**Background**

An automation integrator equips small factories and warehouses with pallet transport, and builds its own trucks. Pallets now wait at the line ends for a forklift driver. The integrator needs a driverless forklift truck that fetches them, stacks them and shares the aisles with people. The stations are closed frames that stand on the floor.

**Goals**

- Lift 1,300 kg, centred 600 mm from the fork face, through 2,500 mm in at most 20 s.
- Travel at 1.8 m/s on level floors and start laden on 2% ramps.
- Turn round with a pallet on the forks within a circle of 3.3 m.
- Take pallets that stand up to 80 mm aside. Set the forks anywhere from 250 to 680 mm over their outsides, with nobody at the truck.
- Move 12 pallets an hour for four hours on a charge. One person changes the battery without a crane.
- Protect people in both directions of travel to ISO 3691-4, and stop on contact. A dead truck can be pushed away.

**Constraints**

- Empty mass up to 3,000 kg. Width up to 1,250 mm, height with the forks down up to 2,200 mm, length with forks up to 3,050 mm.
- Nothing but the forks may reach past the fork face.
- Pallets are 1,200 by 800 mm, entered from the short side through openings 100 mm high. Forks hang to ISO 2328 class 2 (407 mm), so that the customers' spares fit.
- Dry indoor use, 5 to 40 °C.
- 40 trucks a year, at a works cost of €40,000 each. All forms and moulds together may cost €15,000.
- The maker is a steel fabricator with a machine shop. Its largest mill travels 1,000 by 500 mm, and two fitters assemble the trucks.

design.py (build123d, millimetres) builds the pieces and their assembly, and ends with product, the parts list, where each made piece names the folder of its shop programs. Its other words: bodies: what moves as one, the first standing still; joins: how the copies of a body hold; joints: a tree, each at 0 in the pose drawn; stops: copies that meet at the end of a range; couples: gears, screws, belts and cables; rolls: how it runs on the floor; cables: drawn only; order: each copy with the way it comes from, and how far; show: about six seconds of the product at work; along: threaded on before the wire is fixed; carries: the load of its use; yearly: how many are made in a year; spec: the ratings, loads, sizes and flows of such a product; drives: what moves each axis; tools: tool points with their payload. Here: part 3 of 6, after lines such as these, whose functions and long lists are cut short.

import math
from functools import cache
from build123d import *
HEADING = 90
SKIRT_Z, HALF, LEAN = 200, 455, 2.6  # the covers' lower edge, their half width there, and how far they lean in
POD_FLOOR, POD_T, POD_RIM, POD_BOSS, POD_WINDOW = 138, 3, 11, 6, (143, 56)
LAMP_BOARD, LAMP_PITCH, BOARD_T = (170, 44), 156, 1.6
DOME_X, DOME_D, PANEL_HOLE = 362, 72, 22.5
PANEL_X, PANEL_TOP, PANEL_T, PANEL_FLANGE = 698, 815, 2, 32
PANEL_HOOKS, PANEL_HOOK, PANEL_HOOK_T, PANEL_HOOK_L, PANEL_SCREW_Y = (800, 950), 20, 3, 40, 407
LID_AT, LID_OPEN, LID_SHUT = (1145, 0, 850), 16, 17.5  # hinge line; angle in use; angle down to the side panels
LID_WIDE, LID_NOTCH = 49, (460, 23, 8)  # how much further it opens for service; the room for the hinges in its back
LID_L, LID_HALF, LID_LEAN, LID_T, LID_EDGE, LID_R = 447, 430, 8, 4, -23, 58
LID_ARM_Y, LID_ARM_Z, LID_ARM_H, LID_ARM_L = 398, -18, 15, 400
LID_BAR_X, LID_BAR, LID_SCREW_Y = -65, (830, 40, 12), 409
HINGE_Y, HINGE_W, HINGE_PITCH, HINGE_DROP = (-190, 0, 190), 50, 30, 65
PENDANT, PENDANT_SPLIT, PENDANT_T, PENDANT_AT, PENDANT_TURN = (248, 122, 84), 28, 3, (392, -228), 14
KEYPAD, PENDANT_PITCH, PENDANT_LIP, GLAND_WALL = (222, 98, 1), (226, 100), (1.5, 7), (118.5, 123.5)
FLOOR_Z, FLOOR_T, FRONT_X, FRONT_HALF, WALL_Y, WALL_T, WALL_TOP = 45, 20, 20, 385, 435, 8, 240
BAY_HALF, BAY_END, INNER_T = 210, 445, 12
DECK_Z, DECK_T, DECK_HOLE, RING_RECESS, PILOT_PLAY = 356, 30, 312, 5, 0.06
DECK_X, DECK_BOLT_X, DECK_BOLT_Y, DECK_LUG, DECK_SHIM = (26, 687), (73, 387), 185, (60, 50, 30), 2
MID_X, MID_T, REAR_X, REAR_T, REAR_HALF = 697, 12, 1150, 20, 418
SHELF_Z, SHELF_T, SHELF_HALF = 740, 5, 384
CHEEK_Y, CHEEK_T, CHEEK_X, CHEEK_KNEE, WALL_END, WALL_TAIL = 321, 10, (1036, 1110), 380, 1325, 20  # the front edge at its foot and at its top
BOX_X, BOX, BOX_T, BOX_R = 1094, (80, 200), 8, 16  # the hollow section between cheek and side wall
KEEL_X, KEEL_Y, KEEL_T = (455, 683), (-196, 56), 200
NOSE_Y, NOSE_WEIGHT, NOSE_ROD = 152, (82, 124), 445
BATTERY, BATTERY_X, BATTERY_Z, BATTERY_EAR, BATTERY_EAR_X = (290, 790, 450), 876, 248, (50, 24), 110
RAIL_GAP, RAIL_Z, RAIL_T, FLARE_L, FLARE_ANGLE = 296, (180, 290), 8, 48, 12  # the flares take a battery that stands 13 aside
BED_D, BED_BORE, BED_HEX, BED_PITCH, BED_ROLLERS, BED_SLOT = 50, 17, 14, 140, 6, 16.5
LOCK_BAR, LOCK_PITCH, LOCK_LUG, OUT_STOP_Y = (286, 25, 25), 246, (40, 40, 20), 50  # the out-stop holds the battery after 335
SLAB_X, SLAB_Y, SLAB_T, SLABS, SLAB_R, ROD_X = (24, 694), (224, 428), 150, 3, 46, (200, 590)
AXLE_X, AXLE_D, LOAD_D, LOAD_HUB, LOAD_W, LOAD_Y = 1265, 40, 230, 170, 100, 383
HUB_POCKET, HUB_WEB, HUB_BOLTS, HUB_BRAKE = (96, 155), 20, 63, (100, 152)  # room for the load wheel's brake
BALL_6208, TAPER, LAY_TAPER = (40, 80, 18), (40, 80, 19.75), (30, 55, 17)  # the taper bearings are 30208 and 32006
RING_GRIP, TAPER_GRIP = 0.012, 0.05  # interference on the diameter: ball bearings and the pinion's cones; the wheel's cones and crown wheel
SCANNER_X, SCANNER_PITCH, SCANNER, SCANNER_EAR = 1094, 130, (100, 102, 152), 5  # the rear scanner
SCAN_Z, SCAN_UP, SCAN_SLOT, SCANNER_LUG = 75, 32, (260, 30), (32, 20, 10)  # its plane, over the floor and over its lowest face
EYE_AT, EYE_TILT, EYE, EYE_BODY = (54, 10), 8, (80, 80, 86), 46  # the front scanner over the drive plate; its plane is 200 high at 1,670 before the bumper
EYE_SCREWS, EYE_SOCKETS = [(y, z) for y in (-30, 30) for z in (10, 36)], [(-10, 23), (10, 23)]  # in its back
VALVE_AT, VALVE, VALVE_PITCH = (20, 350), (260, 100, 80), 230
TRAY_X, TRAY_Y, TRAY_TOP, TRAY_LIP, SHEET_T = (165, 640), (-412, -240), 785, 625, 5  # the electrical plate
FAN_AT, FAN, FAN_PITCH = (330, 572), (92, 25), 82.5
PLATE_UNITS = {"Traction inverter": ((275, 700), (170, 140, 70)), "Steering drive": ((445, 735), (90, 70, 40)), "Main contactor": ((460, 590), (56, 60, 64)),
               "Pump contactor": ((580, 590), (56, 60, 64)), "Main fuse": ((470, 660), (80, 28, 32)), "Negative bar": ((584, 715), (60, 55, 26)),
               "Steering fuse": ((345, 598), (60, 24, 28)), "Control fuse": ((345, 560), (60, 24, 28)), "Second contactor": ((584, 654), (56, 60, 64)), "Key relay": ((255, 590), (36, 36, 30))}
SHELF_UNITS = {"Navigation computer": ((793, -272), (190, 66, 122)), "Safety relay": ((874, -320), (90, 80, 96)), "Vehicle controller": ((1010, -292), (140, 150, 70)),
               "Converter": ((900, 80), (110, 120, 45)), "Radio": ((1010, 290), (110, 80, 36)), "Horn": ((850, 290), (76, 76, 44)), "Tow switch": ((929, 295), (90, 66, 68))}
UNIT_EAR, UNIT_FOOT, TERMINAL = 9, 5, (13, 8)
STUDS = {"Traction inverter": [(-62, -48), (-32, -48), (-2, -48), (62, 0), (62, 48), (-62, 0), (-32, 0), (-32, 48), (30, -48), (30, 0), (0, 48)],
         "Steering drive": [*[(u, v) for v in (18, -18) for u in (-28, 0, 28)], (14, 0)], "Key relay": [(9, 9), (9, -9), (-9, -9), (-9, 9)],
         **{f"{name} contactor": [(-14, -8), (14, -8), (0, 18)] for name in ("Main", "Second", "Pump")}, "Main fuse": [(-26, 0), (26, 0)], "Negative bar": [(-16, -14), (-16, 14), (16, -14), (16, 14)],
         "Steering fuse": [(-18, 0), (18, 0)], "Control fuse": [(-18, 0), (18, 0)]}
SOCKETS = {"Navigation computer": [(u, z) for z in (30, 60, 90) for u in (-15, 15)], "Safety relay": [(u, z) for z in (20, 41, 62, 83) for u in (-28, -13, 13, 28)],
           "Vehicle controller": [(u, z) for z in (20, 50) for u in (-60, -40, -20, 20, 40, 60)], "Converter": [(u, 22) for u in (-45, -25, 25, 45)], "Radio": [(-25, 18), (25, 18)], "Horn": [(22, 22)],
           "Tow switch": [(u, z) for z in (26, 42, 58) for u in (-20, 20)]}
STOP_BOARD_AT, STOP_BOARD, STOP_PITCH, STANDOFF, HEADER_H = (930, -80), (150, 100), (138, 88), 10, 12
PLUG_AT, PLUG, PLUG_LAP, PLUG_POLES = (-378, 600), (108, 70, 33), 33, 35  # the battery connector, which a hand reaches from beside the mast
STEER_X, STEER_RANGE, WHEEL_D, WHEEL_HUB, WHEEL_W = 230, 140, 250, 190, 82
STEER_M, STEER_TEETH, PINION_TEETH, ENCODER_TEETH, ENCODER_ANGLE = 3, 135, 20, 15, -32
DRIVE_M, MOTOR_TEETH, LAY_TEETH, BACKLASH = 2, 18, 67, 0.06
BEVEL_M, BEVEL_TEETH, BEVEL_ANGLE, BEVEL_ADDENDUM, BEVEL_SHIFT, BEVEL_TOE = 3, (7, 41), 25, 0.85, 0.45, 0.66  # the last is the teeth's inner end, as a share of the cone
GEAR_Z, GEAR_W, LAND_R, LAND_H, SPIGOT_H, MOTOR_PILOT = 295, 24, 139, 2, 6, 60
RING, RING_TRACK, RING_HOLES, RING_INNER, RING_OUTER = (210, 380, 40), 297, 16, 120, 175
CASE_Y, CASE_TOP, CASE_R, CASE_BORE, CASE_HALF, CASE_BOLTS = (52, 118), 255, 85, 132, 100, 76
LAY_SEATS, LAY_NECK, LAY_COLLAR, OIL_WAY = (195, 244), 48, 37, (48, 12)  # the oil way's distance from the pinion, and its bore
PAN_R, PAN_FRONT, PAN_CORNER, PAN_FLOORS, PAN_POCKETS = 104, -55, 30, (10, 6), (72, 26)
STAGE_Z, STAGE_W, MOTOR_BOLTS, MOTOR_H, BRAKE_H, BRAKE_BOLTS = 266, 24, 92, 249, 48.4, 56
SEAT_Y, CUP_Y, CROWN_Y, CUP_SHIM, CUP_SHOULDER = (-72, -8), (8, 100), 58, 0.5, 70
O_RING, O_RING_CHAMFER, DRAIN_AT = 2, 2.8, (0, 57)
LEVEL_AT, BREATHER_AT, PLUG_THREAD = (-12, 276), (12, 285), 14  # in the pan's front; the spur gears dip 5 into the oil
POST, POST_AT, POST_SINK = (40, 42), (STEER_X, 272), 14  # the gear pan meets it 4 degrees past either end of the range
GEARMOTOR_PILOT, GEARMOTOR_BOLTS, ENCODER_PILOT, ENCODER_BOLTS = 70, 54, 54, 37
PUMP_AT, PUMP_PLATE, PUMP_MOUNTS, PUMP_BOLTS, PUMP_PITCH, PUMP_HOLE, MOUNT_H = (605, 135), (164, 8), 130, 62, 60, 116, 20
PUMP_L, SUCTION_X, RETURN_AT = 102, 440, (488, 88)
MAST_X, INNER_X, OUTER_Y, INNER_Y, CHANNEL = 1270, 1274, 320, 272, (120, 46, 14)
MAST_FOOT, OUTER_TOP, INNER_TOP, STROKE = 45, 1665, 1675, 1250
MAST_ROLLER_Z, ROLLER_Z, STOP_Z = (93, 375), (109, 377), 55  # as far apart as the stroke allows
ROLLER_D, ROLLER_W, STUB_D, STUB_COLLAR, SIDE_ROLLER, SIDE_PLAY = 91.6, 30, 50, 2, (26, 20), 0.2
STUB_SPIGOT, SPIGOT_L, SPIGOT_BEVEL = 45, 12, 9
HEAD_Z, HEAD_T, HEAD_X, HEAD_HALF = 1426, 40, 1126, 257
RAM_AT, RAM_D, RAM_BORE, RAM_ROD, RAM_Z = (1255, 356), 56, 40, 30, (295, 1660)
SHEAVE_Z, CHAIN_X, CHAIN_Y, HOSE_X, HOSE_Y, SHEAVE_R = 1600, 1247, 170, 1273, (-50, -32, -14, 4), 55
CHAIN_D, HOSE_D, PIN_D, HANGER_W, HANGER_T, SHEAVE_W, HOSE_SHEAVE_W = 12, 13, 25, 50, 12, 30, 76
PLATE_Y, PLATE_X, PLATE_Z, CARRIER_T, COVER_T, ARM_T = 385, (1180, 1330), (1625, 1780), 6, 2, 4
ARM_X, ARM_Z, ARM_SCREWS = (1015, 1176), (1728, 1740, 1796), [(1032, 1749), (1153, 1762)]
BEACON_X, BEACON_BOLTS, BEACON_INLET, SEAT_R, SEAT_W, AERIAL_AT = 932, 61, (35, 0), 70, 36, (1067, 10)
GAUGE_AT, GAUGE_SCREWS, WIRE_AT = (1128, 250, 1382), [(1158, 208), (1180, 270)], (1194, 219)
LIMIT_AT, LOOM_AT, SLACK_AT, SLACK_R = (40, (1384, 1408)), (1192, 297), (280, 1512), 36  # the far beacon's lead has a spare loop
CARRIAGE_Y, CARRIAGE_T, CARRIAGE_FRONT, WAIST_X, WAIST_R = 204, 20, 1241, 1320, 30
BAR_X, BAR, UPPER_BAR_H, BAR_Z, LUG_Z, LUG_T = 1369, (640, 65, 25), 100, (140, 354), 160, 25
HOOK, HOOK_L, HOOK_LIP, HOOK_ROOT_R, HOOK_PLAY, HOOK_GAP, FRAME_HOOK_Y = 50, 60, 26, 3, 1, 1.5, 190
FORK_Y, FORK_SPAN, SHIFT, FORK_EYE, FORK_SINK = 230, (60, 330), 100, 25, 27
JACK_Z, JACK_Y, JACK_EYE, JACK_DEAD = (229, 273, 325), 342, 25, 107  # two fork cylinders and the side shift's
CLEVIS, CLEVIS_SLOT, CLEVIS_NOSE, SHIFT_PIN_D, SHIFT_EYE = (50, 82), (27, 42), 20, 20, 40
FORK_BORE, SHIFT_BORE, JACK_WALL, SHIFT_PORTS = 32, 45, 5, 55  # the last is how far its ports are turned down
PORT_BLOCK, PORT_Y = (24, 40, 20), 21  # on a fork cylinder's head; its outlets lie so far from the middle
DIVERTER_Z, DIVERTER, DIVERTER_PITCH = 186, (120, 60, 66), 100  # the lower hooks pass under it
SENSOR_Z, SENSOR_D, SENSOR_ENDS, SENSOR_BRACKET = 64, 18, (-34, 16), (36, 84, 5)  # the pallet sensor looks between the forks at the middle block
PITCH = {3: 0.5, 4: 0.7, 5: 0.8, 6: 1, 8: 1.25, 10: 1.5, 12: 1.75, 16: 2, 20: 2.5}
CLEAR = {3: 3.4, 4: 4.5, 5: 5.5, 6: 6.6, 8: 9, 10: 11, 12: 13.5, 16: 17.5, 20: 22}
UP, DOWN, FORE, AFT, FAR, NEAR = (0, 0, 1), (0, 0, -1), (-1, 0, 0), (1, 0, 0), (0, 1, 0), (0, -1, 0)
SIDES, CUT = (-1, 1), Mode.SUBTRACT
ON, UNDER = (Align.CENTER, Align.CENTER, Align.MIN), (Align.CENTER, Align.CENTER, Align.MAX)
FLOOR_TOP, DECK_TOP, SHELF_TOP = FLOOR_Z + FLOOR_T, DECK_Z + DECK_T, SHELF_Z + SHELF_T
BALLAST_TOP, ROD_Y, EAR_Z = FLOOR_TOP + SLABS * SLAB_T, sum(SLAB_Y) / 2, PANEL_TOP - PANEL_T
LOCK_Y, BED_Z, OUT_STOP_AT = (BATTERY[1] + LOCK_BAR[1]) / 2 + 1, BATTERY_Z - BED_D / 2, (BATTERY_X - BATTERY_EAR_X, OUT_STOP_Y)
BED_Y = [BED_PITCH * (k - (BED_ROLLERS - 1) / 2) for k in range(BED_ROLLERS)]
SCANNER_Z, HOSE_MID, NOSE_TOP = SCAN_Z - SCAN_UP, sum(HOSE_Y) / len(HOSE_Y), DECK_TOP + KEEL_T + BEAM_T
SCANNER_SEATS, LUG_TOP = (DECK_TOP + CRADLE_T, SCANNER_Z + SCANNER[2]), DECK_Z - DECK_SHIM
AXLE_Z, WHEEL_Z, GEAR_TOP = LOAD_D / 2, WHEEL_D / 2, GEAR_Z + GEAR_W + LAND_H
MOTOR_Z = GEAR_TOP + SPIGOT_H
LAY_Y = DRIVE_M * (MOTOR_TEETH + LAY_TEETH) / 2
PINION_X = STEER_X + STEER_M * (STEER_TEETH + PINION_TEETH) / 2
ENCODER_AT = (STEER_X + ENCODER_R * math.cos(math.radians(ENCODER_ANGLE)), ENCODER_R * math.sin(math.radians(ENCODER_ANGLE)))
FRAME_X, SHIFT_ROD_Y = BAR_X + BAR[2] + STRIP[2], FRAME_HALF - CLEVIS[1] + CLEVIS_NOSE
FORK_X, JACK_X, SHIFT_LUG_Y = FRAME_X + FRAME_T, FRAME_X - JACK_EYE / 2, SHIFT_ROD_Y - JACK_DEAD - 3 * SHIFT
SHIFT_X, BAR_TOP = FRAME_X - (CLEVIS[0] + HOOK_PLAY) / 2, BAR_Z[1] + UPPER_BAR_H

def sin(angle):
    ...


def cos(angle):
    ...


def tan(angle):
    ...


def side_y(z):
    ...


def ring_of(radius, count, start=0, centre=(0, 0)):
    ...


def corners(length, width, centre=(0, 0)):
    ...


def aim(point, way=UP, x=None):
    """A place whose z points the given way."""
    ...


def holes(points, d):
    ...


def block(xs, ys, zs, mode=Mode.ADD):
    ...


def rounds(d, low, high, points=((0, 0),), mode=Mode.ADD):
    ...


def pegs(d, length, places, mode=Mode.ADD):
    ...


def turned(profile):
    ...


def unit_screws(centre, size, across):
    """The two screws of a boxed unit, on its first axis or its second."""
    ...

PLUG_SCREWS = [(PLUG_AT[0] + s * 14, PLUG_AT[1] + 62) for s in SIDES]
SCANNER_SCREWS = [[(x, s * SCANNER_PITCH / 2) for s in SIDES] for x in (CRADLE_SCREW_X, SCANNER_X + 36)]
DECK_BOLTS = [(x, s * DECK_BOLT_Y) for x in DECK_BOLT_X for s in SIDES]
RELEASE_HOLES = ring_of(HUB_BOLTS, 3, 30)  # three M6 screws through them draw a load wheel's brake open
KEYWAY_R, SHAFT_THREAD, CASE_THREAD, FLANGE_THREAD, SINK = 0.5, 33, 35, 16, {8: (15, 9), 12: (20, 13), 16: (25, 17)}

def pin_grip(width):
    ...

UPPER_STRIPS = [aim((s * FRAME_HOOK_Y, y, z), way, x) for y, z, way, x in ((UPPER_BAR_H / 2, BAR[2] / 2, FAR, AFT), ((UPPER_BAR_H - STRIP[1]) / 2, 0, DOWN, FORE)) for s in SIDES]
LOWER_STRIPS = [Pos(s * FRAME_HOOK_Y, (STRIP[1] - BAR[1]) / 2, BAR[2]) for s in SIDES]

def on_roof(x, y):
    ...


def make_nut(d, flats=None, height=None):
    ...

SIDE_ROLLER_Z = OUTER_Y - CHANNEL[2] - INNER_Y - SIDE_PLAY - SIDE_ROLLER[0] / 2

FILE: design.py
def make_roller_stub():
    """The welding pivot of a combined roller. Its bevel is welded full from behind, and ground flush. An eccentric in it sets the side roller's play."""
    (d, width), end = SIDE_ROLLER, STUB_COLLAR + ROLLER_W - 1
    with BuildPart() as stub:
        add(turned([(0, -SPIGOT_L), (STUB_SPIGOT / 2 - 0.05, -SPIGOT_L, SPIGOT_BEVEL), (STUB_SPIGOT / 2 - 0.05, 0), (30, 0), (30, STUB_COLLAR), (STUB_D / 2, STUB_COLLAR), (STUB_D / 2, end, 1), (0, end)]))
        block((-width / 2, width / 2), (-d / 2 - 1, d / 2 + 1), (SIDE_ROLLER_Z - d / 2 - 1, end), CUT)
        pegs(10, width, [aim((-width / 2, 0, SIDE_ROLLER_Z), AFT)])
    return stub.part


def make_side_roller():
    with BuildPart() as roller:
        with Locations(aim((-SIDE_ROLLER[1] / 2, 0, SIDE_ROLLER_Z), AFT)):
            add(make_ring(10, *SIDE_ROLLER, 0.5))
    return roller.part


def make_gland():
    with BuildPart() as gland:
        add(turned([(3.1, -8), (6, -8), (6, 5.5), (8.35, 5.5), (8.35, 17), (6, 22), (3.1, 22)]))
        add(make_nut(12, 15, 3.5))
    return gland.part


def make_grommet(hole, bore, wall):
    """It lies in the wall from z = 0 down, with a lip on either face."""
    r, lip = hole / 2, hole / 2 + 0.1 * hole
    return turned([(bore / 2, 2), (lip, 2), (lip, 0), (r, 0), (r, -wall), (lip, -wall), (lip, -wall - 2), (bore / 2, -wall - 2)])


def make_ring(bore, outside, width, edge=0):
    """A washer, sleeve, bush, seal or roller."""
    ends = [(bore / 2, 0), (outside / 2, 0), (outside / 2, width), (bore / 2, width)]
    return turned([(*p, edge) for p in ends] if edge else ends)


def make_pin(d, low, high):
    return turned([(0, low), (d / 2, low, 0.6), (d / 2, high, 0.6), (0, high)])


def make_circlip(groove, outside, thickness):
    with BuildPart() as clip:
        add(make_ring(groove, outside, thickness))
        block((-outside, 0), (-1.5, 1.5), (0, thickness), CUT)
    return clip.part


def make_key(width, length):
    with BuildPart() as key:
        with BuildSketch():
            SlotOverall(length, width)
        extrude(amount=8)
    return key.part


def make_bearing_inner(bore, outside, width):
    return turned([(bore / 2, 0, 1), (bore / 2 + 0.16 * (outside - bore), 0), (bore / 2 + 0.16 * (outside - bore), width), (bore / 2, width, 1)])


def make_bearing_outer(bore, outside, width):
    """The sealed row of balls is drawn as part of it."""
    race, rim = bore / 2 + 0.16 * (outside - bore) + 0.05, outside / 2 - 0.13 * (outside - bore)
    return turned([(race, 1), (rim, 1), (rim, 0), (outside / 2, 0, 1), (outside / 2, width, 1), (rim, width), (rim, width - 1), (race, width - 1)])


def taper_track(bore, outside, z, cup):
    return bore / 2 + (outside - bore) * (0.31 + 0.1 * z / cup)


def make_taper_cup(bore, outside, cup):
    return turned([(taper_track(bore, outside, 0, cup), 0), (outside / 2, 0, 1), (outside / 2, cup), (taper_track(bore, outside, cup, cup), cup)])


def make_taper_cone(bore, outside, width, cone, cup):
    """Its rollers are drawn as one cone."""
    small, large = bore / 2 + 0.15 * (outside - bore), bore / 2 + 0.22 * (outside - bore)
    rollers = [(taper_track(bore, outside, z, cup) - 0.05, z) for z in (3, cup)]
    return turned([(bore / 2, width - cone), (small, width - cone), (small, 3), *rollers, (large, cup + 1.5), (large, width), (bore / 2, width, 1)])


SHAFT_SEAL_D = 40  # shaft diameter
SHAFT_SEAL_OD = 62  # outer diameter, of the housing's bore
SHAFT_SEAL_W = 7  # width
SHAFT_SEAL_DUST = 1  # dust lips: 0 for type A, 1 for type AS

def make_shaft_seal_seal():
    r, h, w = SHAFT_SEAL_D / 2, (SHAFT_SEAL_OD - SHAFT_SEAL_D) / 2, SHAFT_SEAL_W  # h is the room between shaft and housing
    ring = [(0.93, 0), (1, 0.1), (1, 0.9), (0.93, 1), (0.76, 1), (0.72, 0.95), (0.72, 0.28)]
    # the lip touches the shaft at 0.72 of the width: steep (45 deg) on the oil side, shallow (25 deg) on the air side
    lip = [(0.3, 0.28), (0.25, 0.42), (0.3, 0.56), (0.3, 0.76), (0.36, 0.8), (0.36, 0.88), (0.3, 0.95), (0.23, 0.95), (0, 0.72), (0.205, 0.28), (0.22, 0)]
    with BuildPart() as seal:
        with BuildSketch(Plane.XZ):
            with BuildLine():
                Polyline(*[(r + a * h, b * w) for a, b in ring], *[(r + a * w, b * w) for a, b in lip], close=True)
            make_face()
            with Locations((r + 0.34 * w, 0.66 * w)):
                Circle(0.07 * w)  # the garter spring, in its groove, a little to the air side of the edge
            if SHAFT_SEAL_DUST:
                with BuildLine():
                    Polyline(*[(r + a * w, b * w) for a, b in [(0.25, 0.02), (0.25, 0.2), (0, 0.1), (0, 0.04)]], close=True)
                make_face()
        revolve(axis=Axis.Z)
    return seal.part


def make_standoff():
    with BuildPart() as standoff:
        with BuildSketch():
            RegularPolygon(2.75, 6, major_radius=False)
        extrude(amount=STANDOFF)
        rounds(3, -6, 0)
        rounds(3, STANDOFF - 6, STANDOFF, mode=CUT)
    return standoff.part


# ---------------------------------------------------------------- bought units of the drive
def make_tyre(outside, bore, width):
    with BuildPart() as tyre:
        add(turned([(bore / 2, -width / 2), (outside / 2, -width / 2), (outside / 2, width / 2), (bore / 2, width / 2)]))
        fillet(tyre.edges().filter_by(GeomType.CIRCLE).group_by(SortBy.RADIUS)[-1], 6)
    return tyre.part


WEB_Z, WALL_Z = HUB_WEB - LOAD_W / 2, WALL_Y - LOAD_Y  # the pocket's floor and the side wall, from the load wheel's middle


def make_hub_brake_body():
    """Magnet, springs and outer plates. It is screwed to the side wall."""
    inner, outer = (d / 2 for d in HUB_BRAKE)
    with BuildPart() as body:
        add(turned([(outer - 5, WEB_Z + 11), (outer, WEB_Z + 11, 1), (outer, WALL_Z, 1), (inner, WALL_Z, 1), (inner, WEB_Z + 40), (outer - 5, WEB_Z + 40)]))
        rounds(8, WALL_Z - 15, WALL_Z, ring_of(HUB_BOLTS, 6), CUT)
        rounds(CLEAR[6], WALL_Z - 36, WALL_Z, RELEASE_HOLES, CUT)
        rounds(19, WALL_Z - 3, WALL_Z, [(0, HUB_BOLTS)], CUT)  # its lead comes out here
    return body.part


def make_hub_brake_discs():
    """The splined carrier, with its four discs drawn as one."""
    inner, outer = HUB_POCKET[0] / 2 + 0.05, HUB_BRAKE[1] / 2
    with BuildPart() as discs:
        add(turned([(inner, WEB_Z, 1), (outer, WEB_Z, 1), (outer, WEB_Z + 10), (inner + 5, WEB_Z + 10), (inner + 5, WEB_Z + 13), (outer - 5.5, WEB_Z + 13), (outer - 5.5, WEB_Z + 39.9), (inner, WEB_Z + 39.9)]))
        rounds(8, WEB_Z, WEB_Z + 10, ring_of(HUB_BOLTS, 6), CUT)
    return discs.part


def make_slewing_outer():
    track, half = RING_TRACK / 2 + 0.1, RING[2] / 2
    with BuildPart() as ring:
        add(turned([(track, 0), (RING[1] / 2, 0, 2), (RING[1] / 2, RING[2], 2), (track, RING[2]), (track, half + 11), (track + 11, half), (track, half - 11)]))
        rounds(14, 0, RING[2], ring_of(RING_OUTER, RING_HOLES), CUT)
        rounds(SINK[12][0], 0, SINK[12][1], ring_of(RING_OUTER, RING_HOLES), CUT)
    return ring.part


def make_slewing_inner():
    track, half = RING_TRACK / 2, RING[2] / 2
    with BuildPart() as ring:
        add(turned([(RING[0] / 2, 0, 2), (track, 0), (track, half - 11), (track + 11, half), (track, half + 11), (track, RING[2]), (RING[0] / 2, RING[2], 2)]))
        rounds(12, 0, RING[2], ring_of(RING_INNER, RING_HOLES), CUT)
    return ring.part


def keyed_end(d, low, high, key, proud, groove, clip):
    """A shaft end as sold: its key toward +x, and a circlip groove below the seat."""
    rounds(d, low, high)
    block((0, d / 2 + proud), (-key / 2, key / 2), (low + 2, high - 2))
    rounds(groove, low - clip - 0.1, low)
    rounds(d, low - clip - 2.6, low - clip - 0.1)


MOTOR_STUDS = [(101, y) for y in (-28, 0, 28)]


def make_motor_stator():
    shield = MOTOR_H - 50
    with BuildPart() as stator:
        add(turned([(10.05, -4), (MOTOR_PILOT / 2 - 0.02, -4, 0.5), (MOTOR_PILOT / 2 - 0.02, 0), (102, 0), (102, 14, 2), (80, 14), (80, shield), (85, shield), (85, MOTOR_H, 4),
                    (10.05, MOTOR_H), (10.05, MOTOR_H - 20), (46, MOTOR_H - 20), (46, 20), (10.05, 20)]))
        with PolarLocations(85, 20, 9), Locations((0, 0, shield + 24)):
            Box(12, 12, 30, mode=CUT)  # cooling slots
        block((70, 116), (-42, 42), (MOTOR_H - 26, MOTOR_H - 4))
        rounds(12, MOTOR_H - 4, MOTOR_H + 8, MOTOR_STUDS)
        rounds(CLEAR[8], 0, 14, ring_of(MOTOR_BOLTS, 4, 45), CUT)
        rounds(6, MOTOR_H - 15, MOTOR_H, ring_of(BRAKE_BOLTS, 3, 60), CUT)
    return stator.part


def make_motor_rotor():
    seat = STAGE_Z - MOTOR_Z
    with BuildPart() as rotor:
        rounds(20, seat + STAGE_W, MOTOR_H + 22)
        rounds(91, 30, MOTOR_H - 30)
        keyed_end(16, seat, seat + STAGE_W, 5, 2, 15.2, 1)
        block((0, 12.5), (-3, 3), (MOTOR_H + 2, MOTOR_H + 18))  # the brake's key
        rounds(10, MOTOR_H + 22, MOTOR_H + BRAKE_H + 25)
    return rotor.part


def make_brake_body():
    with BuildPart() as body:
        add(turned([(17.5, 20.5), (17.5, 9.2), (64, 9.2), (64, BRAKE_H, 1.5), (17.5, BRAKE_H)]))
        rounds(10, 0, 10, ring_of(BRAKE_BOLTS, 3, 60))
        rounds(6.4, 0, BRAKE_H, ring_of(BRAKE_BOLTS, 3, 60), CUT)
        rounds(4, BRAKE_H - 10, BRAKE_H, ring_of(36, 2, 90), CUT)
        rounds(CLEAR[5], BRAKE_H - 30, BRAKE_H, ring_of(48, 2, 30), CUT)  # for its release screws
    return body.part


def make_brake_disc():
    with BuildPart() as disc:
        add(turned([(10, 0.1), (50, 0.1), (50, 9.1), (17, 9.1), (17, 20), (10, 20)]))
        block((0, 12.8), (-3, 3), (0, 20), CUT)
    return disc.part


def make_motor_encoder():
    with BuildPart() as encoder:
        add(turned([(5.1, 0), (29, 0), (29, 32, 2), (0, 32), (0, 27), (5.1, 27)]))
        block((-8, 8), (-43, -20), (0, 3))
        block((-8, 8), (20, 43), (0, 3))
        rounds(CLEAR[4], 0, 3, ring_of(36, 2, 90), CUT)
    return encoder.part


class Bevel:
    """One gear of the bevel pair, its apex at the origin and its teeth below it. The spiral teeth are drawn straight."""

    def __init__(self, teeth, mate, shift):
        self.teeth, self.shift, self.cone, self.reach = teeth, shift, math.atan2(teeth, mate), BEVEL_M * math.hypot(teeth, mate) / 2
        self.pitch = self.reach * math.tan(self.cone)  # radii are measured on the back cone
        self.tip, self.root = self.pitch + BEVEL_M * (BEVEL_ADDENDUM + shift), self.pitch - BEVEL_M * (BEVEL_ADDENDUM + 0.25 - shift)

    def at(self, radius, share=1, apex=0):
        return share * radius * math.cos(self.cone), apex + share * (radius * math.sin(self.cone) - self.reach / math.cos(self.cone))

    def flank(self, radius, side):
        """A point of a tooth space, on the plane that touches the back cone."""
        a = math.acos(min(1, self.pitch * cos(BEVEL_ANGLE) / radius))
        turn = (math.pi / 2 - 2 * self.shift * tan(BEVEL_ANGLE) + BACKLASH) / self.teeth + (math.tan(a) - a - tan(BEVEL_ANGLE) + math.radians(BEVEL_ANGLE)) / math.cos(self.cone)
        r, z = self.at(radius)
        point = self.plane(0).to_local_coords(Vector(r * math.cos(turn), side * r * math.sin(turn), z))
        return point.X * self.reach / point.Z, point.Y * self.reach / point.Z

    def plane(self, share):
        way = Vector(math.sin(self.cone), 0, -math.cos(self.cone))
        return Plane(way * share * self.reach, x_dir=FAR, z_dir=way)

    def space(self):
        start = max(self.root + 0.6, self.pitch * cos(BEVEL_ANGLE))
        with BuildPart() as space:
            for share in (BEVEL_TOE - 0.04, 1.03):
                flanks = [[Vector(self.flank(r, s)) * share for r in (self.root, start, 0.6 * start + 0.4 * self.tip, self.tip + 0.2)] for s in SIDES]
                flanks = [[*points, points[-1] + Vector(0, BEVEL_M)] for points in flanks]
                with BuildSketch(self.plane(share)):
                    with BuildLine():
                        for foot, low, middle, high, out in flanks:
                            Line(foot, low)
                            ThreePointArc(low, middle, high)
                            Line(high, out)
                        Line(flanks[0][0], flanks[1][0])
                        Line(flanks[0][-1], flanks[1][-1])
                    make_face()
            loft(ruled=True)
        return space.part


def make_crown_wheel():
    gear, bore = Bevel(*BEVEL_TEETH[::-1], -BEVEL_SHIFT), TAPER[0] / 2
    heel, toe, space = gear.at(gear.tip, 1, LAY_Y), gear.at(gear.tip, BEVEL_TOE, LAY_Y), gear.space()
    with BuildPart() as wheel:
        add(turned([(bore, CROWN_Y, 1), (heel[0] - 1, CROWN_Y), gear.at(gear.root, 1, LAY_Y), heel, toe, (toe[0] - 1, 72), (28, 72), (28, CUP_Y[1]), (bore, CUP_Y[1])]))
        with Locations((0, 0, LAY_Y)), PolarLocations(0, gear.teeth, -90):
            add(space, mode=CUT)
        block((0, 23.3), (-6, 6), (CROWN_Y, CUP_Y[1]), CUT)
    return wheel.part


def make_bevel_pinion():
    """Its teeth measure 28.7 over the tips, so the lower bearing passes over them."""
    gear, top, seat, collar = Bevel(*BEVEL_TEETH, BEVEL_SHIFT), STAGE_Z + STAGE_W, (LAY_TAPER[0] + RING_GRIP) / 2, LAY_SEATS[0] + LAY_TAPER[2]
    head, space = [gear.at(r, share) for r, share in ((gear.root, BEVEL_TOE), (gear.tip, BEVEL_TOE), (gear.tip, 1), (gear.root, 1))], gear.space()
    with BuildPart() as pinion:
        add(turned([(0, WHEEL_Z - head[0][1]), *[(r, WHEEL_Z - z) for r, z in head], (seat, LAY_SEATS[0] - 3), (seat, collar), (LAY_COLLAR / 2, collar), (LAY_COLLAR / 2, LAY_SEATS[1]), (seat, LAY_SEATS[1]),
                    (seat, STAGE_Z, 0.5), (10, STAGE_Z), (10, top), (9.5, top), (9.5, top + 1.3), (10, top + 1.3), (10, top + 3.8), (0, top + 3.8)]))
        with Locations(Location((0, 0, WHEEL_Z), (180, 0, 0))), PolarLocations(0, gear.teeth):
            add(space, mode=CUT)
        block((0, 12.4), (-3, 3), (STAGE_Z + 2, top - 2))
    return pinion.part


PINION_Z, ENCODER_GEAR_Z, NOSE = GEAR_Z - 2, GEAR_Z + 6, GEAR_TOP + 4 - DECK_TOP


def make_gearmotor_case():
    with BuildPart() as case:
        add(turned([(14.05, NOSE), ((GEARMOTOR_PILOT - PILOT_PLAY) / 2, NOSE, 1), ((GEARMOTOR_PILOT - PILOT_PLAY) / 2, 0), (65, 0), (65, 12, 1), (45, 12), (45, 105, 2), (47, 105), (47, 255, 3), (38, 255), (38, 290, 3), (0, 290), (0, 40), (14.05, 40)]))
        rounds(CLEAR[8], 0, 12, ring_of(GEARMOTOR_BOLTS, 4, 45), CUT)
        pegs(22, 22, [aim((0, -40, z), NEAR) for z in (205, 236)])  # power and encoder sockets
    return case.part


def make_gearmotor_shaft():
    low = PINION_Z - DECK_TOP
    with BuildPart() as shaft:
        rounds(28, low + GEAR_W + 4, 39.9)
        keyed_end(22, low, low + GEAR_W + 4, 6, 2.4, 21, 1.2)
    return shaft.part


def make_angle_encoder_case():
    with BuildPart() as case:
        add(turned([(7.05, NOSE), (15, NOSE), (15, -6), ((ENCODER_PILOT - PILOT_PLAY) / 2, -6), ((ENCODER_PILOT - PILOT_PLAY) / 2, 0), (44, 0), (44, 5), (29, 5), (29, 52, 2), (0, 52), (0, 20), (7.05, 20)]))
        rounds(CLEAR[5], 0, 5, ring_of(ENCODER_BOLTS, 3), CUT)
        rounds(14, 52, 64)
    return case.part


def make_angle_encoder_shaft():
    low = ENCODER_GEAR_Z - DECK_TOP
    with BuildPart() as shaft:
        rounds(14, low + 12, 19.9)
        keyed_end(10, low, low + 12, 3, 1.1, 9.6, 1)
    return shaft.part


# ---------------------------------------------------------------- bought hydraulics
def make_rubber_mount():
    with BuildPart() as mount:
        rounds(30, 0, MOUNT_H)
        rounds(8, -20, 0)
        rounds(8, MOUNT_H - 9, MOUNT_H, mode=CUT)
    return mount.part


def make_pump_motor():
    with BuildPart() as motor:
        add(turned([(0, -6), (19.8, -6), (19.8, 0), (34, 0), (34, 2), (50, 2), (50, 0), (75, 0), (75, 30), (72, 30), (72, 205), (77, 205), (77, 255, 5), (0, 255)]))
        with PolarLocations(77, 18, 10), Locations((0, 0, 228)):
            Box(10, 12, 28, mode=CUT)  # cooling slots
        rounds(12, 255, 267, [(-25, -40), (25, -40)])
        rounds(8, 0, 16, ring_of(PUMP_BOLTS, 4), CUT)
        block((-6.5, 6.5), (-2.6, 2.6), (-6, 5), CUT)  # the slot in the shaft's end
    return motor.part


def make_gear_pump():
    with BuildPart() as pump:
        with BuildSketch():
            RectangleRounded(80, 80, 12)
            holes(corners(PUMP_PITCH, PUMP_PITCH)[::3], CLEAR[8])
        extrude(amount=-PUMP_L)
        rounds(39.6, 0, 1.5)
        block((-6, 6), (-2.5, 2.5), (0, 12))  # the drive tang
        pegs(30, 14, [aim((-36, 0, -86), FORE)])  # G3/4 inlet
        rounds(24, -116, -PUMP_L)  # G3/8 outlet
    return pump.part


def make_oil_tank():
    reach = (ROD_X[1] - ROD_X[0]) / 2
    with BuildPart() as tank:
        Box(320, 170, 165, align=ON)
        fillet(tank.edges().filter_by(Axis.Z) + tank.edges().group_by(Axis.Z)[-1], 14)
        block((-reach - 24, reach + 24), (-30, 30), (0, SHEET_T))
        rounds(CLEAR[20], 0, SHEET_T, [(-reach, 0), (reach, 0)], CUT)
        pegs(30, 10, [aim((SUCTION_X - sum(ROD_X) / 2, -85, 40), NEAR)])  # G3/4 outlet
        rounds(90, 165, 205, [(90, -10)])  # return filter
        rounds(46, 165, 200, [(-80, 0)])  # filler and breather
    return tank.part


VALVE_COILS = (-88, 14, 50, 86, 122)


def make_valve_block():
    with BuildPart() as valves:
        Box(*VALVE, align=ON)
        pegs(33, 58, [aim((y - VALVE_AT[0], -VALVE[1] / 2, VALVE[2] / 2), NEAR) for y in VALVE_COILS])
        rounds(CLEAR[8], 0, VALVE[2], [(s * VALVE_PITCH / 2, -30) for s in SIDES], CUT)
    return valves.part


def make_roller_axle():
    with BuildPart() as axle:
        with BuildSketch():
            RegularPolygon(BED_HEX / 2, 6, major_radius=False)
        extrude(amount=RAIL_GAP / 2 + RAIL_T, both=True)
        Cylinder(BED_BORE / 2, RAIL_GAP - 1)
    return axle.part


def make_diverter():
    with BuildPart() as valves:
        Box(*DIVERTER, align=ON)
        pegs(32, 36, [aim((s * DIVERTER[0] / 2, 13, 30), (s, 0, 0)) for s in SIDES] + [Pos(0, 0, DIVERTER[2])])
        rounds(CLEAR[8], 0, DIVERTER[2], [(s * DIVERTER_PITCH / 2, 0) for s in SIDES], CUT)
    return valves.part


RAM_BASE, RAM_PISTON = 25, 35


def make_lift_barrel():
    top, gland = RAM_Z[1] - RAM_Z[0], RAM_BASE + RAM_PISTON + STROKE
    with BuildPart() as barrel:
        add(turned([(6, 0), (RAM_D / 2, 0, 1), (RAM_D / 2, top, 2), (RAM_ROD / 2 + 0.05, top), (RAM_ROD / 2 + 0.05, gland), (RAM_BORE / 2, gland), (RAM_BORE / 2, RAM_BASE), (0, RAM_BASE), (0, 19), (6, 19)]))
        pegs(20, 20, [aim((-22, 0, 14), FORE)])  # G3/8 port with its burst valve
    return barrel.part


def make_lift_rod():
    top, piston = INNER_TOP - RAM_Z[0], RAM_BASE + RAM_PISTON
    return turned([(0, RAM_BASE), (RAM_BORE / 2 - 0.05, RAM_BASE), (RAM_BORE / 2 - 0.05, piston), (RAM_ROD / 2, piston), (RAM_ROD / 2, top, 1), (6, top), (6, top - 26), (0, top - 26)])


def jack_barrel(stroke, bore, pin, eye=32):
    """Along z from its eye, whose pin lies along x."""
    r = bore / 2 + JACK_WALL
    with BuildPart() as barrel:
        add(turned([(0, 21), (r, 21, 1), (r, stroke + JACK_DEAD - 24, 1), (10.05, stroke + JACK_DEAD - 24), (10.05, stroke + 48), (bore / 2, stroke + 48), (bore / 2, 28), (0, 28)]))
        Cylinder(eye / 2, JACK_EYE, rotation=(0, 90, 0))
        block((-JACK_EYE / 2, JACK_EYE / 2), (-11, 11), (0, 22))
        Cylinder(pin / 2, JACK_EYE, rotation=(0, 90, 0), mode=CUT)
    return barrel.part


def make_shift_barrel():
    with BuildPart() as barrel:
        add(jack_barrel(2 * SHIFT, SHIFT_BORE, SHIFT_PIN_D + 0.05, SHIFT_EYE))
        pegs(14, 16, [Rot(0, 0, -SHIFT_PORTS) * aim((3 - SHIFT_BORE / 2 - JACK_WALL, 0, z), FORE) for z in (36, 2 * SHIFT + 58)])  # G1/8 banjos
    return barrel.part


def make_fork_barrel():
    """Both ports and the sensors' sockets are in a block on its head, from which a pipe leads to its base."""
    (deep, high, long), r, face = PORT_BLOCK, FORK_BORE / 2 + JACK_WALL, JACK_Y - PORT_Y
    with BuildPart() as barrel:
        add(jack_barrel(FORK_SPAN[1] - FORK_SPAN[0], FORK_BORE, 12.5))
        block((1 - r - deep, 1 - r), (6 - high, 6), (face, face + long))
        block((1 - r, -FORK_BORE / 2), (-6, 6), (face, face + long))
        rounds(6, 24, face + long, [(r + 2, 0)])
    return barrel.part


def make_jack_rod(stroke, bore, pin, eye=32):
    closed = stroke + JACK_DEAD
    with BuildPart() as rod:
        rounds(bore - 0.1, 28 - closed, 48 - closed)
        rounds(20, 48 - closed, -8)
        Cylinder(eye / 2, JACK_EYE, rotation=(0, 90, 0))
        Cylinder(pin / 2, JACK_EYE, rotation=(0, 90, 0), mode=CUT)
    return rod.part


ANCHOR_TOP = 84


def make_chain_anchor():
    with BuildPart() as anchor:
        rounds(16, -22, ANCHOR_TOP - 22)
        block((-8, 8), (-11, 11), (ANCHOR_TOP - 22, ANCHOR_TOP))
        pegs(6, 22, [aim((0, -11, ANCHOR_TOP - 9), FAR)], CUT)
    return anchor.part


# ---------------------------------------------------------------- bought electrics
def make_boxed_unit(size, across=False, terminals=()):
    """A unit on a foot with two ears."""
    length, width, height = size
    reach = length / 2 + 2 * UNIT_EAR - 2
    with BuildPart() as unit:
        Box(*((width, length) if across else (length, width)), height, align=ON)
        fillet(unit.edges().filter_by(Axis.Z), 5)
        chamfer(unit.edges().group_by(Axis.Z)[-1], 1.5)
        block(*([(-11, 11), (-reach, reach)] if across else [(-reach, reach), (-11, 11)]), (0, UNIT_FOOT))
        rounds(CLEAR[5], 0, UNIT_FOOT, unit_screws((0, 0), size, across), CUT)
        if terminals:
            pegs(*TERMINAL, terminals)
    return unit.part


def terminals(name):
    if name in STUDS:
        return [Pos(u, v, PLATE_UNITS[name][1][2]) for u, v in STUDS[name]]
    (_, y), (length, *_) = SHELF_UNITS[name]
    return [aim((u, math.copysign(length / 2, -y), z), NEAR if y > 0 else FAR) for u, z in SOCKETS[name]]


def make_plate_unit(name):
    return make_boxed_unit(PLATE_UNITS[name][1], False, terminals(name))


def make_shelf_unit(name):
    return make_boxed_unit(SHELF_UNITS[name][1], True, terminals(name))


def make_tow_switch():
    with BuildPart() as switch:
        add(make_shelf_unit("Tow switch"))
        with Locations((0, 0, SHELF_UNITS["Tow switch"][1][2])):
            add(make_key_switch())
    return switch.part


BATTERY_POSTS = (-357, -292)


def make_battery():
    with BuildPart() as battery:
        Box(*BATTERY, align=ON)
        block((5 - BATTERY[0] / 2, BATTERY[0] / 2 - 5), (5 - BATTERY[1] / 2, BATTERY[1] / 2 - 5), (BATTERY[2] - 25, BATTERY[2]), CUT)
        with Locations((0, 0, BATTERY[2] - 25)), GridLocations(0, 65, 1, 12):
            Box(270, 60, 10, align=ON)  # twelve cells
            Cylinder(16, 24, align=ON)
        for y in BATTERY_POSTS:
            block((60, 85), (y - 11, y + 11), (BATTERY[2] - 15, BATTERY[2] + 18))
        for x, y in corners(2 * BATTERY_EAR_X, BATTERY[1] - 5):  # eyes, to pull and to lift it by
            block((x - BATTERY_EAR[0] / 2, x + BATTERY_EAR[0] / 2), (y - 2.5, y + 2.5), (BATTERY[2], BATTERY[2] + BATTERY_EAR[1]))
            pegs(24, 5, [aim((x, y - 2.5, BATTERY[2]), FAR)], CUT)
    return battery.part


def make_front_scanner():
    """It looks toward -x, through the cone between its body and its cap."""
    length, width, height = EYE
    with BuildPart() as scanner:
        Box(length, width, EYE_BODY, align=ON)
        fillet(scanner.edges().filter_by(Axis.Z).group_by(Axis.X)[0], 24)
        add(turned([(0, EYE_BODY), (30, EYE_BODY), (36, height - 6), (38, height - 6), (38, height, 2), (0, height)]))
        pegs(14, 10, [aim((length / 2, y, z), AFT) for y, z in EYE_SOCKETS])  # data and safety sockets
        pegs(5, 9, [aim((length / 2, y, z), FORE) for y, z in EYE_SCREWS], CUT)
    return scanner.part


def make_rear_scanner():
    """It hangs head down, and looks toward -x."""
    window, ear, (length, width, height) = SCAN_UP, SCANNER[2] - SCANNER_EAR, SCANNER
    with BuildPart() as scanner:
        Box(*SCANNER, align=ON)
        fillet(scanner.edges().filter_by(Axis.Z), 12)
        block((-length / 2, length / 4), (-width / 2, width / 2), (window - 22, window + 22), CUT)
        with Locations((0, 0, window)):
            Cone(38, 46, 44)
        block((-46, -26), (-SCANNER_PITCH / 2 - 10, SCANNER_PITCH / 2 + 10), (ear, ear + SCANNER_EAR))
        rounds(CLEAR[6], ear, ear + SCANNER_EAR, [(-36, s * SCANNER_PITCH / 2) for s in SIDES], CUT)
        rounds(14, height, height + 10, [(36, -10), (36, 10)])  # data and safety sockets
    return scanner.part


def make_plug_half(fixed):
    """From the mating end along y; the two halves lap each other, and pull apart by hand."""
    length, width, height = PLUG
    with BuildPart() as half:
        block((-width / 2, width / 2), (-PLUG_LAP / 2, length - PLUG_LAP / 2), (0, height))
        block((-width / 2, width / 2), (-PLUG_LAP / 2, PLUG_LAP / 2), (height / 2, height) if fixed else (0, height / 2), CUT)
        rounds(CLEAR[5], 0, height, [(y - PLUG_AT[0], z - PLUG_AT[1]) for y, z in PLUG_SCREWS], CUT)
    return half.part


def make_fan():
    with BuildPart() as fan:
        with BuildSketch():
            RectangleRounded(FAN[0], FAN[0], 4)
            holes([(0, 0)], FAN[0] - 4)
            holes(corners(FAN_PITCH, FAN_PITCH), 4.3)
        extrude(amount=FAN[1])
        rounds(36, 0, FAN[1] - 2)
        with PolarLocations(30, 7), Locations((0, 0, FAN[1] / 2)):
            Box(26, 24, 1.5, rotation=(40, 0, 0))
        block((-FAN[0] / 2, FAN[0] / 2), (-2, 2), (0, 3))
    return fan.part


def make_beacon_base():
    with BuildPart() as base:
        add(turned([(0, 0), (SEAT_R, 0), (SEAT_R, 2), (54, 12), (54, 28, 1), (0, 28)]))
        rounds(CLEAR[6], 0, 4, ring_of(BEACON_BOLTS, 3, 60), CUT)
        rounds(11, 4, 12, ring_of(BEACON_BOLTS, 3, 60), CUT)
        rounds(12, 0, 6, [BEACON_INLET], CUT)
    return base.part


def make_beacon_lens():
    ribs = [p for k in range(5) for p in ((52.5 - k, 40 + 11 * k), (50.8 - k, 45 + 11 * k))]
    with BuildPart() as lens:
        add(turned([(50, 28), (53, 28), *ribs, (45, 108), (0, 108), (0, 105), (42, 105)]))
        fillet(lens.edges().group_by(Axis.Z)[-1], 6)
        with PolarLocations(50.5, 24, 7.5), Locations((0, 0, 62)):
            Box(3, 1.5, 62, rotation=(0, -5, 0), mode=CUT)  # flutes
    return lens.part


def make_aerial():
    return turned([(0, -ARM_T - 7), (2.5, -ARM_T - 7), (2.5, 0), (6, 0), (4.5, 14), (2.5, 50), (1.3, 56), (1.3, 156), (2, 158), (0, 161)])


def make_height_gauge():
    x, y, z = GAUGE_AT
    top = HEAD_Z - z
    with BuildPart() as gauge:
        pegs(80, 36, [aim((-16, 0, 0), AFT)])
        block((0, 62), (-52, 30), (top - 8, top))
        block((10, WIRE_AT[0] - x + 4), (WIRE_AT[1] - y - 5, WIRE_AT[1] - y + 5), (top - 18, top - 4))  # wire guide
        block((-16, -4), (20, 50), (8, 36))
        pegs(44, 72, [aim((-24, 40, 42), FAR)])  # encoder
        rounds(CLEAR[6], top - 8, top, [(u - x, v - y) for u, v in GAUGE_SCREWS], CUT)
    return gauge.part


def make_limit_switch():
    low, high = LIMIT_AT[1]
    with BuildPart() as switch:
        block((-8, 34), (low - 7, high + 7), (0, 22))
        rounds(CLEAR[4], 0, 22, [(0, low), (0, high)], CUT)
    return switch.part


def make_stop_body():
    with BuildPart() as body:
        rounds(DOME_D - 10, 0, 4)
        rounds(22, -44, 0)
    return body.part


def make_stop_dome():
    with BuildPart() as dome:
        with BuildSketch(Plane.XZ):
            with Locations((0, 10)):
                Ellipse(DOME_D / 2, 24)
            with Locations((0, 4)):
                Rectangle(DOME_D, 40, align=(Align.MIN, Align.MIN), mode=Mode.INTERSECT)
        revolve(axis=Axis.Z)
    return dome.part


def make_button():
    with BuildPart() as button:
        Box(25, 22, 4, align=ON)
        Box(20, 17, 6, align=ON)
        rounds(16, -34, 0)
    return button.part


def make_key_switch():
    with BuildPart() as switch:
        add(turned([(0, -34), (8, -34), (8, 0), (12, 0), (12, 6, 2), (0, 6)]))
        block((-1, 1), (-5, 5), (2, 6), CUT)
    return switch.part


def make_pilot():
    with BuildPart() as lamp:
        Box(14, 14, 2, align=ON)
        Box(11, 11, 3, align=ON)
        add(turned([(0, -18), (4, -18, 0.5), (4, 0), (0, 0)]))
    return lamp.part


def make_socket():
    with BuildPart() as socket:
        for length, width, height in ((140, 68, 18), (116, 46, 24)):
            with BuildSketch():
                RectangleRounded(length, width, 6)
            extrude(amount=height)
            chamfer(socket.edges().group_by(Axis.Z)[-1], 3)
        rounds(22, -22, 0)
    return socket.part


def make_plug():
    with BuildPart() as plug:
        add(turned([(0, 24), (17, 24), (17, 34, 1), (14, 34), (14, 50, 3), (0, 50)]))
        pegs(18, 34, [aim((0, 0, 40), AFT)])
    return plug.part


def make_service_port():
    return turned([(0, -20), (8, -20), (8, 0), (15, 0), (15, 8), (12, 8), (12, 30, 2), (0, 30)])


def make_keypad():
    with BuildPart() as keypad:
        with BuildSketch():
            RectangleRounded(*KEYPAD[:2], 4)
        extrude(amount=KEYPAD[2])
        with Locations((40, 0)), GridLocations(27, 28, 5, 3):
            Cylinder(10, 2 * KEYPAD[2], align=ON)
        block((-98, -36), (-36, 36), (0, 2 * KEYPAD[2]))  # the display
    return keypad.part


def make_hinge_fixed():
    wall = REAR_X - LID_AT[0]
    with BuildPart() as leaf:
        block((0, wall), (-HINGE_W / 2, HINGE_W / 2), (-HINGE_DROP - 12, 0))
        Cylinder(9, HINGE_W, rotation=(90, 0, 0))
        Cylinder(9.6, 22.2, rotation=(90, 0, 0), mode=CUT)
        Cylinder(4, HINGE_W, rotation=(90, 0, 0))
        pegs(CLEAR[6], wall, [aim((0, s * HINGE_PITCH / 2, -HINGE_DROP), AFT) for s in SIDES], CUT)
    return leaf.part


def make_hinge_moving():
    wall, top = REAR_X - LID_AT[0], LID_ARM_Z + LID_ARM_H
    with BuildPart() as leaf:
        with Locations(Rot(0, LID_OPEN, 0)):
            block((LID_BAR_X - 14, -12), (-HINGE_W / 2, HINGE_W / 2), (top - 5, top))
            block((-14, -3), (-11, 11), (top - 5, top))
            rounds(CLEAR[6], top - 5, top, [(LID_BAR_X, s * HINGE_PITCH / 2) for s in SIDES], CUT)
        Cylinder(9, 22, rotation=(90, 0, 0))
        with Locations(Rot(0, -LID_WIDE, 0)):
            block((wall, 9), (-11, 11), (-12, 0))  # the stop at full opening
        Cylinder(4, 22, rotation=(90, 0, 0), mode=CUT)
    return leaf.part


# ---------------------------------------------------------------- places
def across(x):
    """For a plate drawn in (y, z), from x rearward."""
    return Plane.YZ.offset(x).location


def along(y):
    """For a plate drawn in (x, z), from y toward the near side."""
    return Plane.XZ.offset(-y).location


def both_sides(inner, thickness):
    return [along(-inner), along(inner + thickness)]


def outward(side, x, y, z):
    return aim((x, side * y, z), (0, side, 0))


def unit(x, y, z, way=UP):
    return aim((STEER_X + x, y, z), way)


def on_shaft(y):
    return unit(0, y, WHEEL_Z, FAR)


def key_place(middle, d):
    return on_shaft(0) * aim((d / 2 - 5, 0, middle), AFT, UP)


def on_plate(x, z, proud=0):
    return aim((x, TRAY_Y[1] + SHEET_T + proud, z), FAR)


def upright(side, x, y):
    return Pos(x, side * y, MAST_FOOT) * Rot(0, 0, 90 + 90 * side)


def on_wheel(side):
    """A load wheel's middle, looking out, with y up."""
    return aim((AXLE_X, side * LOAD_Y, AXLE_Z), (0, side, 0), (-side, 0, 0))


def beacon(side, z=0):
    return Pos(BEACON_X, side * (PLATE_Y + CARRIER_T + ARM_T / 2), ARM_Z[2] + ARM_T + z)


def panel_hook(side, x):
    top = WALL_TOP + PANEL_HOOK_T + 1
    out, down = Vector(0, side * cos(LEAN), sin(LEAN)), Vector(0, side * sin(LEAN), -cos(LEAN))
    return Plane(Vector(x, side * side_y(top), top) - out * (PANEL_T + PANEL_HOOK), x_dir=out, z_dir=out.cross(down)).location


def console(y, z, depth):
    """On the console's face, or so deep behind it, looking out."""
    return LID * aim((depth - LID_L, y, z), FORE, NEAR)


FLIP, QUARTER = Rot(180, 0, 0), Rot(0, 0, 90)
PINION, ENCODER = Pos(PINION_X, 0, 0) * Rot(0, 0, 180 / PINION_TEETH), Pos(*ENCODER_AT, 0) * Rot(0, 0, ENCODER_ANGLE)

PUMP, MOTOR_TOP, LAMP_Z = Pos(*PUMP_AT, DECK_TOP + MOUNT_H), MOTOR_Z + MOTOR_H, POD_FLOOR - BOARD_T
SHEAVES = [(CHAIN_X, -CHAIN_Y, SHEAVE_W), (CHAIN_X, CHAIN_Y, SHEAVE_W), (HOSE_X, HOSE_MID, HOSE_SHEAVE_W)]
HOSE_PIN = aim((HOSE_X, HOSE_MID + pin_grip(HOSE_SHEAVE_W) / 2, SHEAVE_Z), NEAR)
PANELS = [Pos(0, s * HALF, SKIRT_Z) * Rot(90 + s * LEAN, 0, 0) for s in SIDES]
LID = Pos(LID_AT) * Rot(0, LID_OPEN, 0)
LID_BAR_PLACE = LID * Pos(LID_BAR_X, 0, LID_ARM_Z + LID_ARM_H)
SENSOR_PLACE, CRADLE_PLACE = across(FRAME_X) * Pos(0, SENSOR_Z), Pos(0, 0, DECK_TOP)
PENDANT_PLACE = on_roof(*PENDANT_AT) * Rot(0, 0, PENDANT_TURN)
PLUG_PLACE, POST_PLACE = aim((REAR_X + REAR_T, *PLUG_AT), AFT), aim((POST_AT[0], -BAY_HALF, POST_AT[1]), FAR)
LEVEL_PLACE, BREATHER_PLACE = (unit(x, PAN_FRONT, z, NEAR) for x, z in (LEVEL_AT, BREATHER_AT))
OIL_PLUGS = [on_shaft(CASE_Y[1] + 10) * Pos(*DRAIN_AT), LEVEL_PLACE]
LAY_BEARINGS = [unit(0, LAY_Y, LAY_SEATS[0]), unit(0, LAY_Y, LAY_SEATS[1] + LAY_TAPER[2], DOWN)]
MAST_PIVOTS = [outward(s, MAST_X, INNER_Y, z) for s in SIDES for z in MAST_ROLLER_Z]
CARRIAGE_PIVOTS = [outward(s, INNER_X, CARRIAGE_Y + CARRIAGE_T, z) for s in SIDES for z in ROLLER_Z]
LOWER_BAR, UPPER_BAR = (across(BAR_X) * Pos(0, z + high / 2) for z, high in zip(BAR_Z, (BAR[1], UPPER_BAR_H)))
STRIPS = [*[UPPER_BAR * strip for strip in UPPER_STRIPS], *[LOWER_BAR * strip for strip in LOWER_STRIPS]]
CLEVISES = [aim((SHIFT_X + s * HOOK_PLAY / 2, y, JACK_Z[2]), AFT, (0, -s, 0)) for s, y in zip(SIDES, (SHIFT_LUG_Y, SHIFT_ROD_Y))]
SHIFT_PINS = [clevis * Pos(0, 0, CLEVIS[0] / 2) * FLIP for clevis in CLEVISES]

# ---------------------------------------------------------------- the list of pieces
S235, S355, SHEET, C45, ALLOY = "mild steel S235", "structural steel S355", "steel DC01", "steel C45", "alloy steel 42CrMo4"
AL6061, AL6063 = "aluminium 6061-T6", "aluminium 6063-T6"
BLACK, GLOSS, DARK, WHITE = "#17181a paint", "#101113 paint", "dark grey paint", "#f2f3f1 paint"
PLASTIC, WHITE_PLASTIC, STEEL, ZINC, BLUED, ALU = "black plastic", "#f2f3f1 plastic", "steel", "zinc steel", "blackened steel", "aluminium"
WHEELS, PULLEYS, FORKS = ("near wheel", "far wheel"), ("near pulley", "far pulley"), ("near fork", "far fork")
SHIFTING, BED = ("carriage", "shift frame"), [f"battery roller {k + 1}" for k in range(BED_ROLLERS)]
PIECES, PLACES, BODIES = {}, {}, {"chassis": []}


def made(material, finish, **more):
    return {"material": material, "finish": finish, **more}


def bought(name, finish, grams, **more):
    return {"bought": name, "finish": finish, "grams": grams, **more}


def standard(name, **more):
    return {"bought": name, **more}


def thread(male, d, start, end, pitch=None):
    return {"male": male, "d": d, "pitch": pitch or PITCH[d], "from": start, "to": end}


def taps(d, points, start, end, pitch=None):
    return [thread(False, d, (x, y, start), (x, y, end), pitch) for x, y in points]


def stud(d, start, end, pitch=None):
    return [thread(True, d, (0, 0, start), (0, 0, end), pitch)]


def piece(name, entry, places, body="chassis"):
    """Lists a piece and its copies; several bodies share them out, from the near side on."""
    PIECES[name], PLACES[name] = entry if "bought" in entry else {"folder": name.lower().replace(" ", "_"), **entry}, places
    for k in range(len(places)):
        BODIES.setdefault(body if isinstance(body, str) else body[len(body) * k // len(places)], []).append(f"{name}-{k + 1}")


def copies(name, shape):
    return [Rot(0, 0, HEADING) * place * shape for place in PLACES[name]]


def headed(vector):
    """A point or direction of the truck, in the shop's frame."""
    return [round(c, 5) + 0.0 for c in Vector(vector).rotate(Axis.Z, HEADING)]


# chassis
piece("Floor plate", made(S235, BLACK, threads=taps(20, [(x, s * ROD_Y) for x in ROD_X for s in SIDES], FLOOR_T, 0)), [Pos(0, 0, FLOOR_Z)])
piece("Inner wall", made(S235, BLACK), both_sides(BAY_HALF, INNER_T))
piece("Front wall", made(S235, BLACK), [across(FRONT_X - WALL_T)])
piece("Middle bulkhead", made(S235, BLACK), [across(MID_X)])
piece("Keel", made(S235, BLACK), [Pos(0, 0, FLOOR_TOP)])
piece("Deck lug", made(S235, BLACK, threads=taps(20, [(0, 0)], 0, -DECK_LUG[2])), [Pos(x, y, LUG_TOP) for x, y in DECK_BOLTS])
piece("Deck shim", bought("laminated steel shim 21 x 45 x 2, in leaves of 0.05", STEEL, 19), [Pos(x, y, LUG_TOP) for x, y in DECK_BOLTS])
piece("Drive plate", made(S235, BLACK), [Pos(0, 0, DECK_Z)])
piece("Deck screw", standard("ISO4762 M20x60"), [Pos(x, y, DECK_TOP) for x, y in DECK_BOLTS[2:]])
piece("Nose weight", made(S235, BLACK), [Pos(DECK_BOLT_X[0], s * NOSE_Y, DECK_TOP) * Rot(0, 0, 90 - 90 * s) for s in SIDES])
piece("Nose beam", made(S235, BLACK), [Pos(0, 0, DECK_TOP + KEEL_T)])
piece("Nose rod", standard(f"ROD M20x{NOSE_ROD}"), [Pos(x, y, LUG_TOP - DECK_LUG[2] + NOSE_ROD) for x, y in DECK_BOLTS[:2]])
piece("Nose washer", standard("ISO7089 M20"), [Pos(x, y, NOSE_TOP) for x, y in DECK_BOLTS[:2]])
piece("Nose nut", standard("ISO7040 M20"), [Pos(x, y, NOSE_TOP + 3) for x, y in DECK_BOLTS[:2]])
piece("Cheek", made(S235, BLACK), both_sides(CHEEK_Y, CHEEK_T))
piece("Cheek box", made(S355, BLACK), [outward(s, BOX_X, CHEEK_Y + CHEEK_T, FLOOR_TOP + BOX[1] / 2) for s in SIDES])
piece("Rear bulkhead", made(S235, BLACK), [across(REAR_X)])
piece("Side wall", made(S235, BLACK), both_sides(WALL_Y, WALL_T))
piece("Battery rail", made(S235, BLACK), [aim((BATTERY_X + s * RAIL_GAP / 2, 0, 0), (s, 0, 0), (0, s, 0)) for s in SIDES])
piece("Battery lug", made(S235, BLACK), [*[Pos(x, y, WALL_TOP - LOCK_LUG[2]) * Rot(0, 0, 180 * (y < 0)) for x, y in corners(LOCK_PITCH, 2 * WALL_Y - LOCK_LUG[1], (BATTERY_X, 0))],
                                         Pos(OUT_STOP_AT[0], OUT_STOP_Y + WALL_Y - LOCK_Y - LOCK_LUG[1] / 2, SHELF_TOP)])
piece("Scanner lug", made(S235, BLACK), [Pos(REAR_X, y, SCANNER_SEATS[1] - SCANNER_EAR) for _, y in SCANNER_SCREWS[1]])
piece("Panel ear", made(S235, BLACK), [Pos(REAR_X, s * PANEL_SCREW_Y, EAR_Z) for s in SIDES])
piece("Shelf", made(S235, BLACK), [Pos(0, 0, SHELF_Z)])
piece("Ballast slab", made(S235, DARK), [Pos(0, s * ROD_Y, FLOOR_TOP + k * SLAB_T) for k in range(SLABS) for s in SIDES])
piece("Ballast rod", standard("ROD M20x505"), [Pos(x, s * ROD_Y, FLOOR_Z + 505) for x in ROD_X for s in SIDES])
piece("Ballast washer", standard("ISO7089 M20"), [Pos(x, s * ROD_Y, BALLAST_TOP + SHEET_T) for x in ROD_X for s in SIDES])
piece("Ballast nut", standard("ISO7040 M20"), [Pos(x, s * ROD_Y, BALLAST_TOP + SHEET_T + 3) for x in ROD_X for s in SIDES])
piece("Battery roller axle", bought("conveyor roller 50 x 294 on ball bearings, hexagon axle 14, 300 kg", STEEL, 550), [aim((BATTERY_X, y, BED_Z), AFT) for y in BED_Y])
piece("Battery roller", bought("conveyor roller 50 x 294 on ball bearings, hexagon axle 14, 300 kg", ZINC, 1200), [aim((BATTERY_X - RAIL_GAP / 2 + 1, y, BED_Z), AFT) for y in BED_Y], BED)
piece("Battery", bought("lead traction battery 24 V 270 Ah in a steel tray with four eyes", "grey paint", 285000), [Pos(BATTERY_X, 0, BATTERY_Z)])
piece("Battery bar", made(S235, ZINC), [Pos(BATTERY_X, s * LOCK_Y, WALL_TOP) for s in SIDES])
piece("Battery screw", standard("ISO4762 M10x40"), [Pos(x, y, WALL_TOP + LOCK_BAR[2]) for x, y in corners(LOCK_PITCH, 2 * LOCK_Y, (BATTERY_X, 0))])
piece("Battery stop", standard("ISO4017 M10x50"), [Pos(*OUT_STOP_AT, SHELF_TOP + LOCK_LUG[2])])  # it is taken out once the change trolley stands ready

# load wheels
piece("Load hub", made(C45, DARK), [outward(s, AXLE_X, LOAD_Y, AXLE_Z) for s in SIDES], WHEELS)
piece("Load tyre", bought("polyurethane press-on tyre 230 x 100 x 170, 2200 kg", "#3a3632 plastic", 4200), [outward(s, AXLE_X, LOAD_Y, AXLE_Z) for s in SIDES], WHEELS)
piece("Wheel bearing outer", bought("ball bearing 6208-2RS, 40 x 80 x 18", STEEL, 250), [outward(s, AXLE_X, y, AXLE_Z) for s in SIDES for y in (LOAD_Y - LOAD_W / 2, LOAD_Y + LOAD_W / 2 - BALL_6208[2])], WHEELS)
piece("Wheel bearing inner", bought("ball bearing 6208-2RS, 40 x 80 x 18", STEEL, 120), [outward(s, AXLE_X, y, AXLE_Z) for s in SIDES for y in (LOAD_Y - LOAD_W / 2, LOAD_Y + LOAD_W / 2 - BALL_6208[2])])
piece("Wheel shim", bought("shim ring DIN 988 40 x 50 x 1.9", STEEL, 10), [outward(s, AXLE_X, y, AXLE_Z) for s in SIDES for y in (LOAD_Y - LOAD_W / 2 - 1.9, LOAD_Y + LOAD_W / 2)])
piece("Wheel spacer", made(S355, STEEL), [outward(s, AXLE_X, LOAD_Y, AXLE_Z) for s in SIDES])
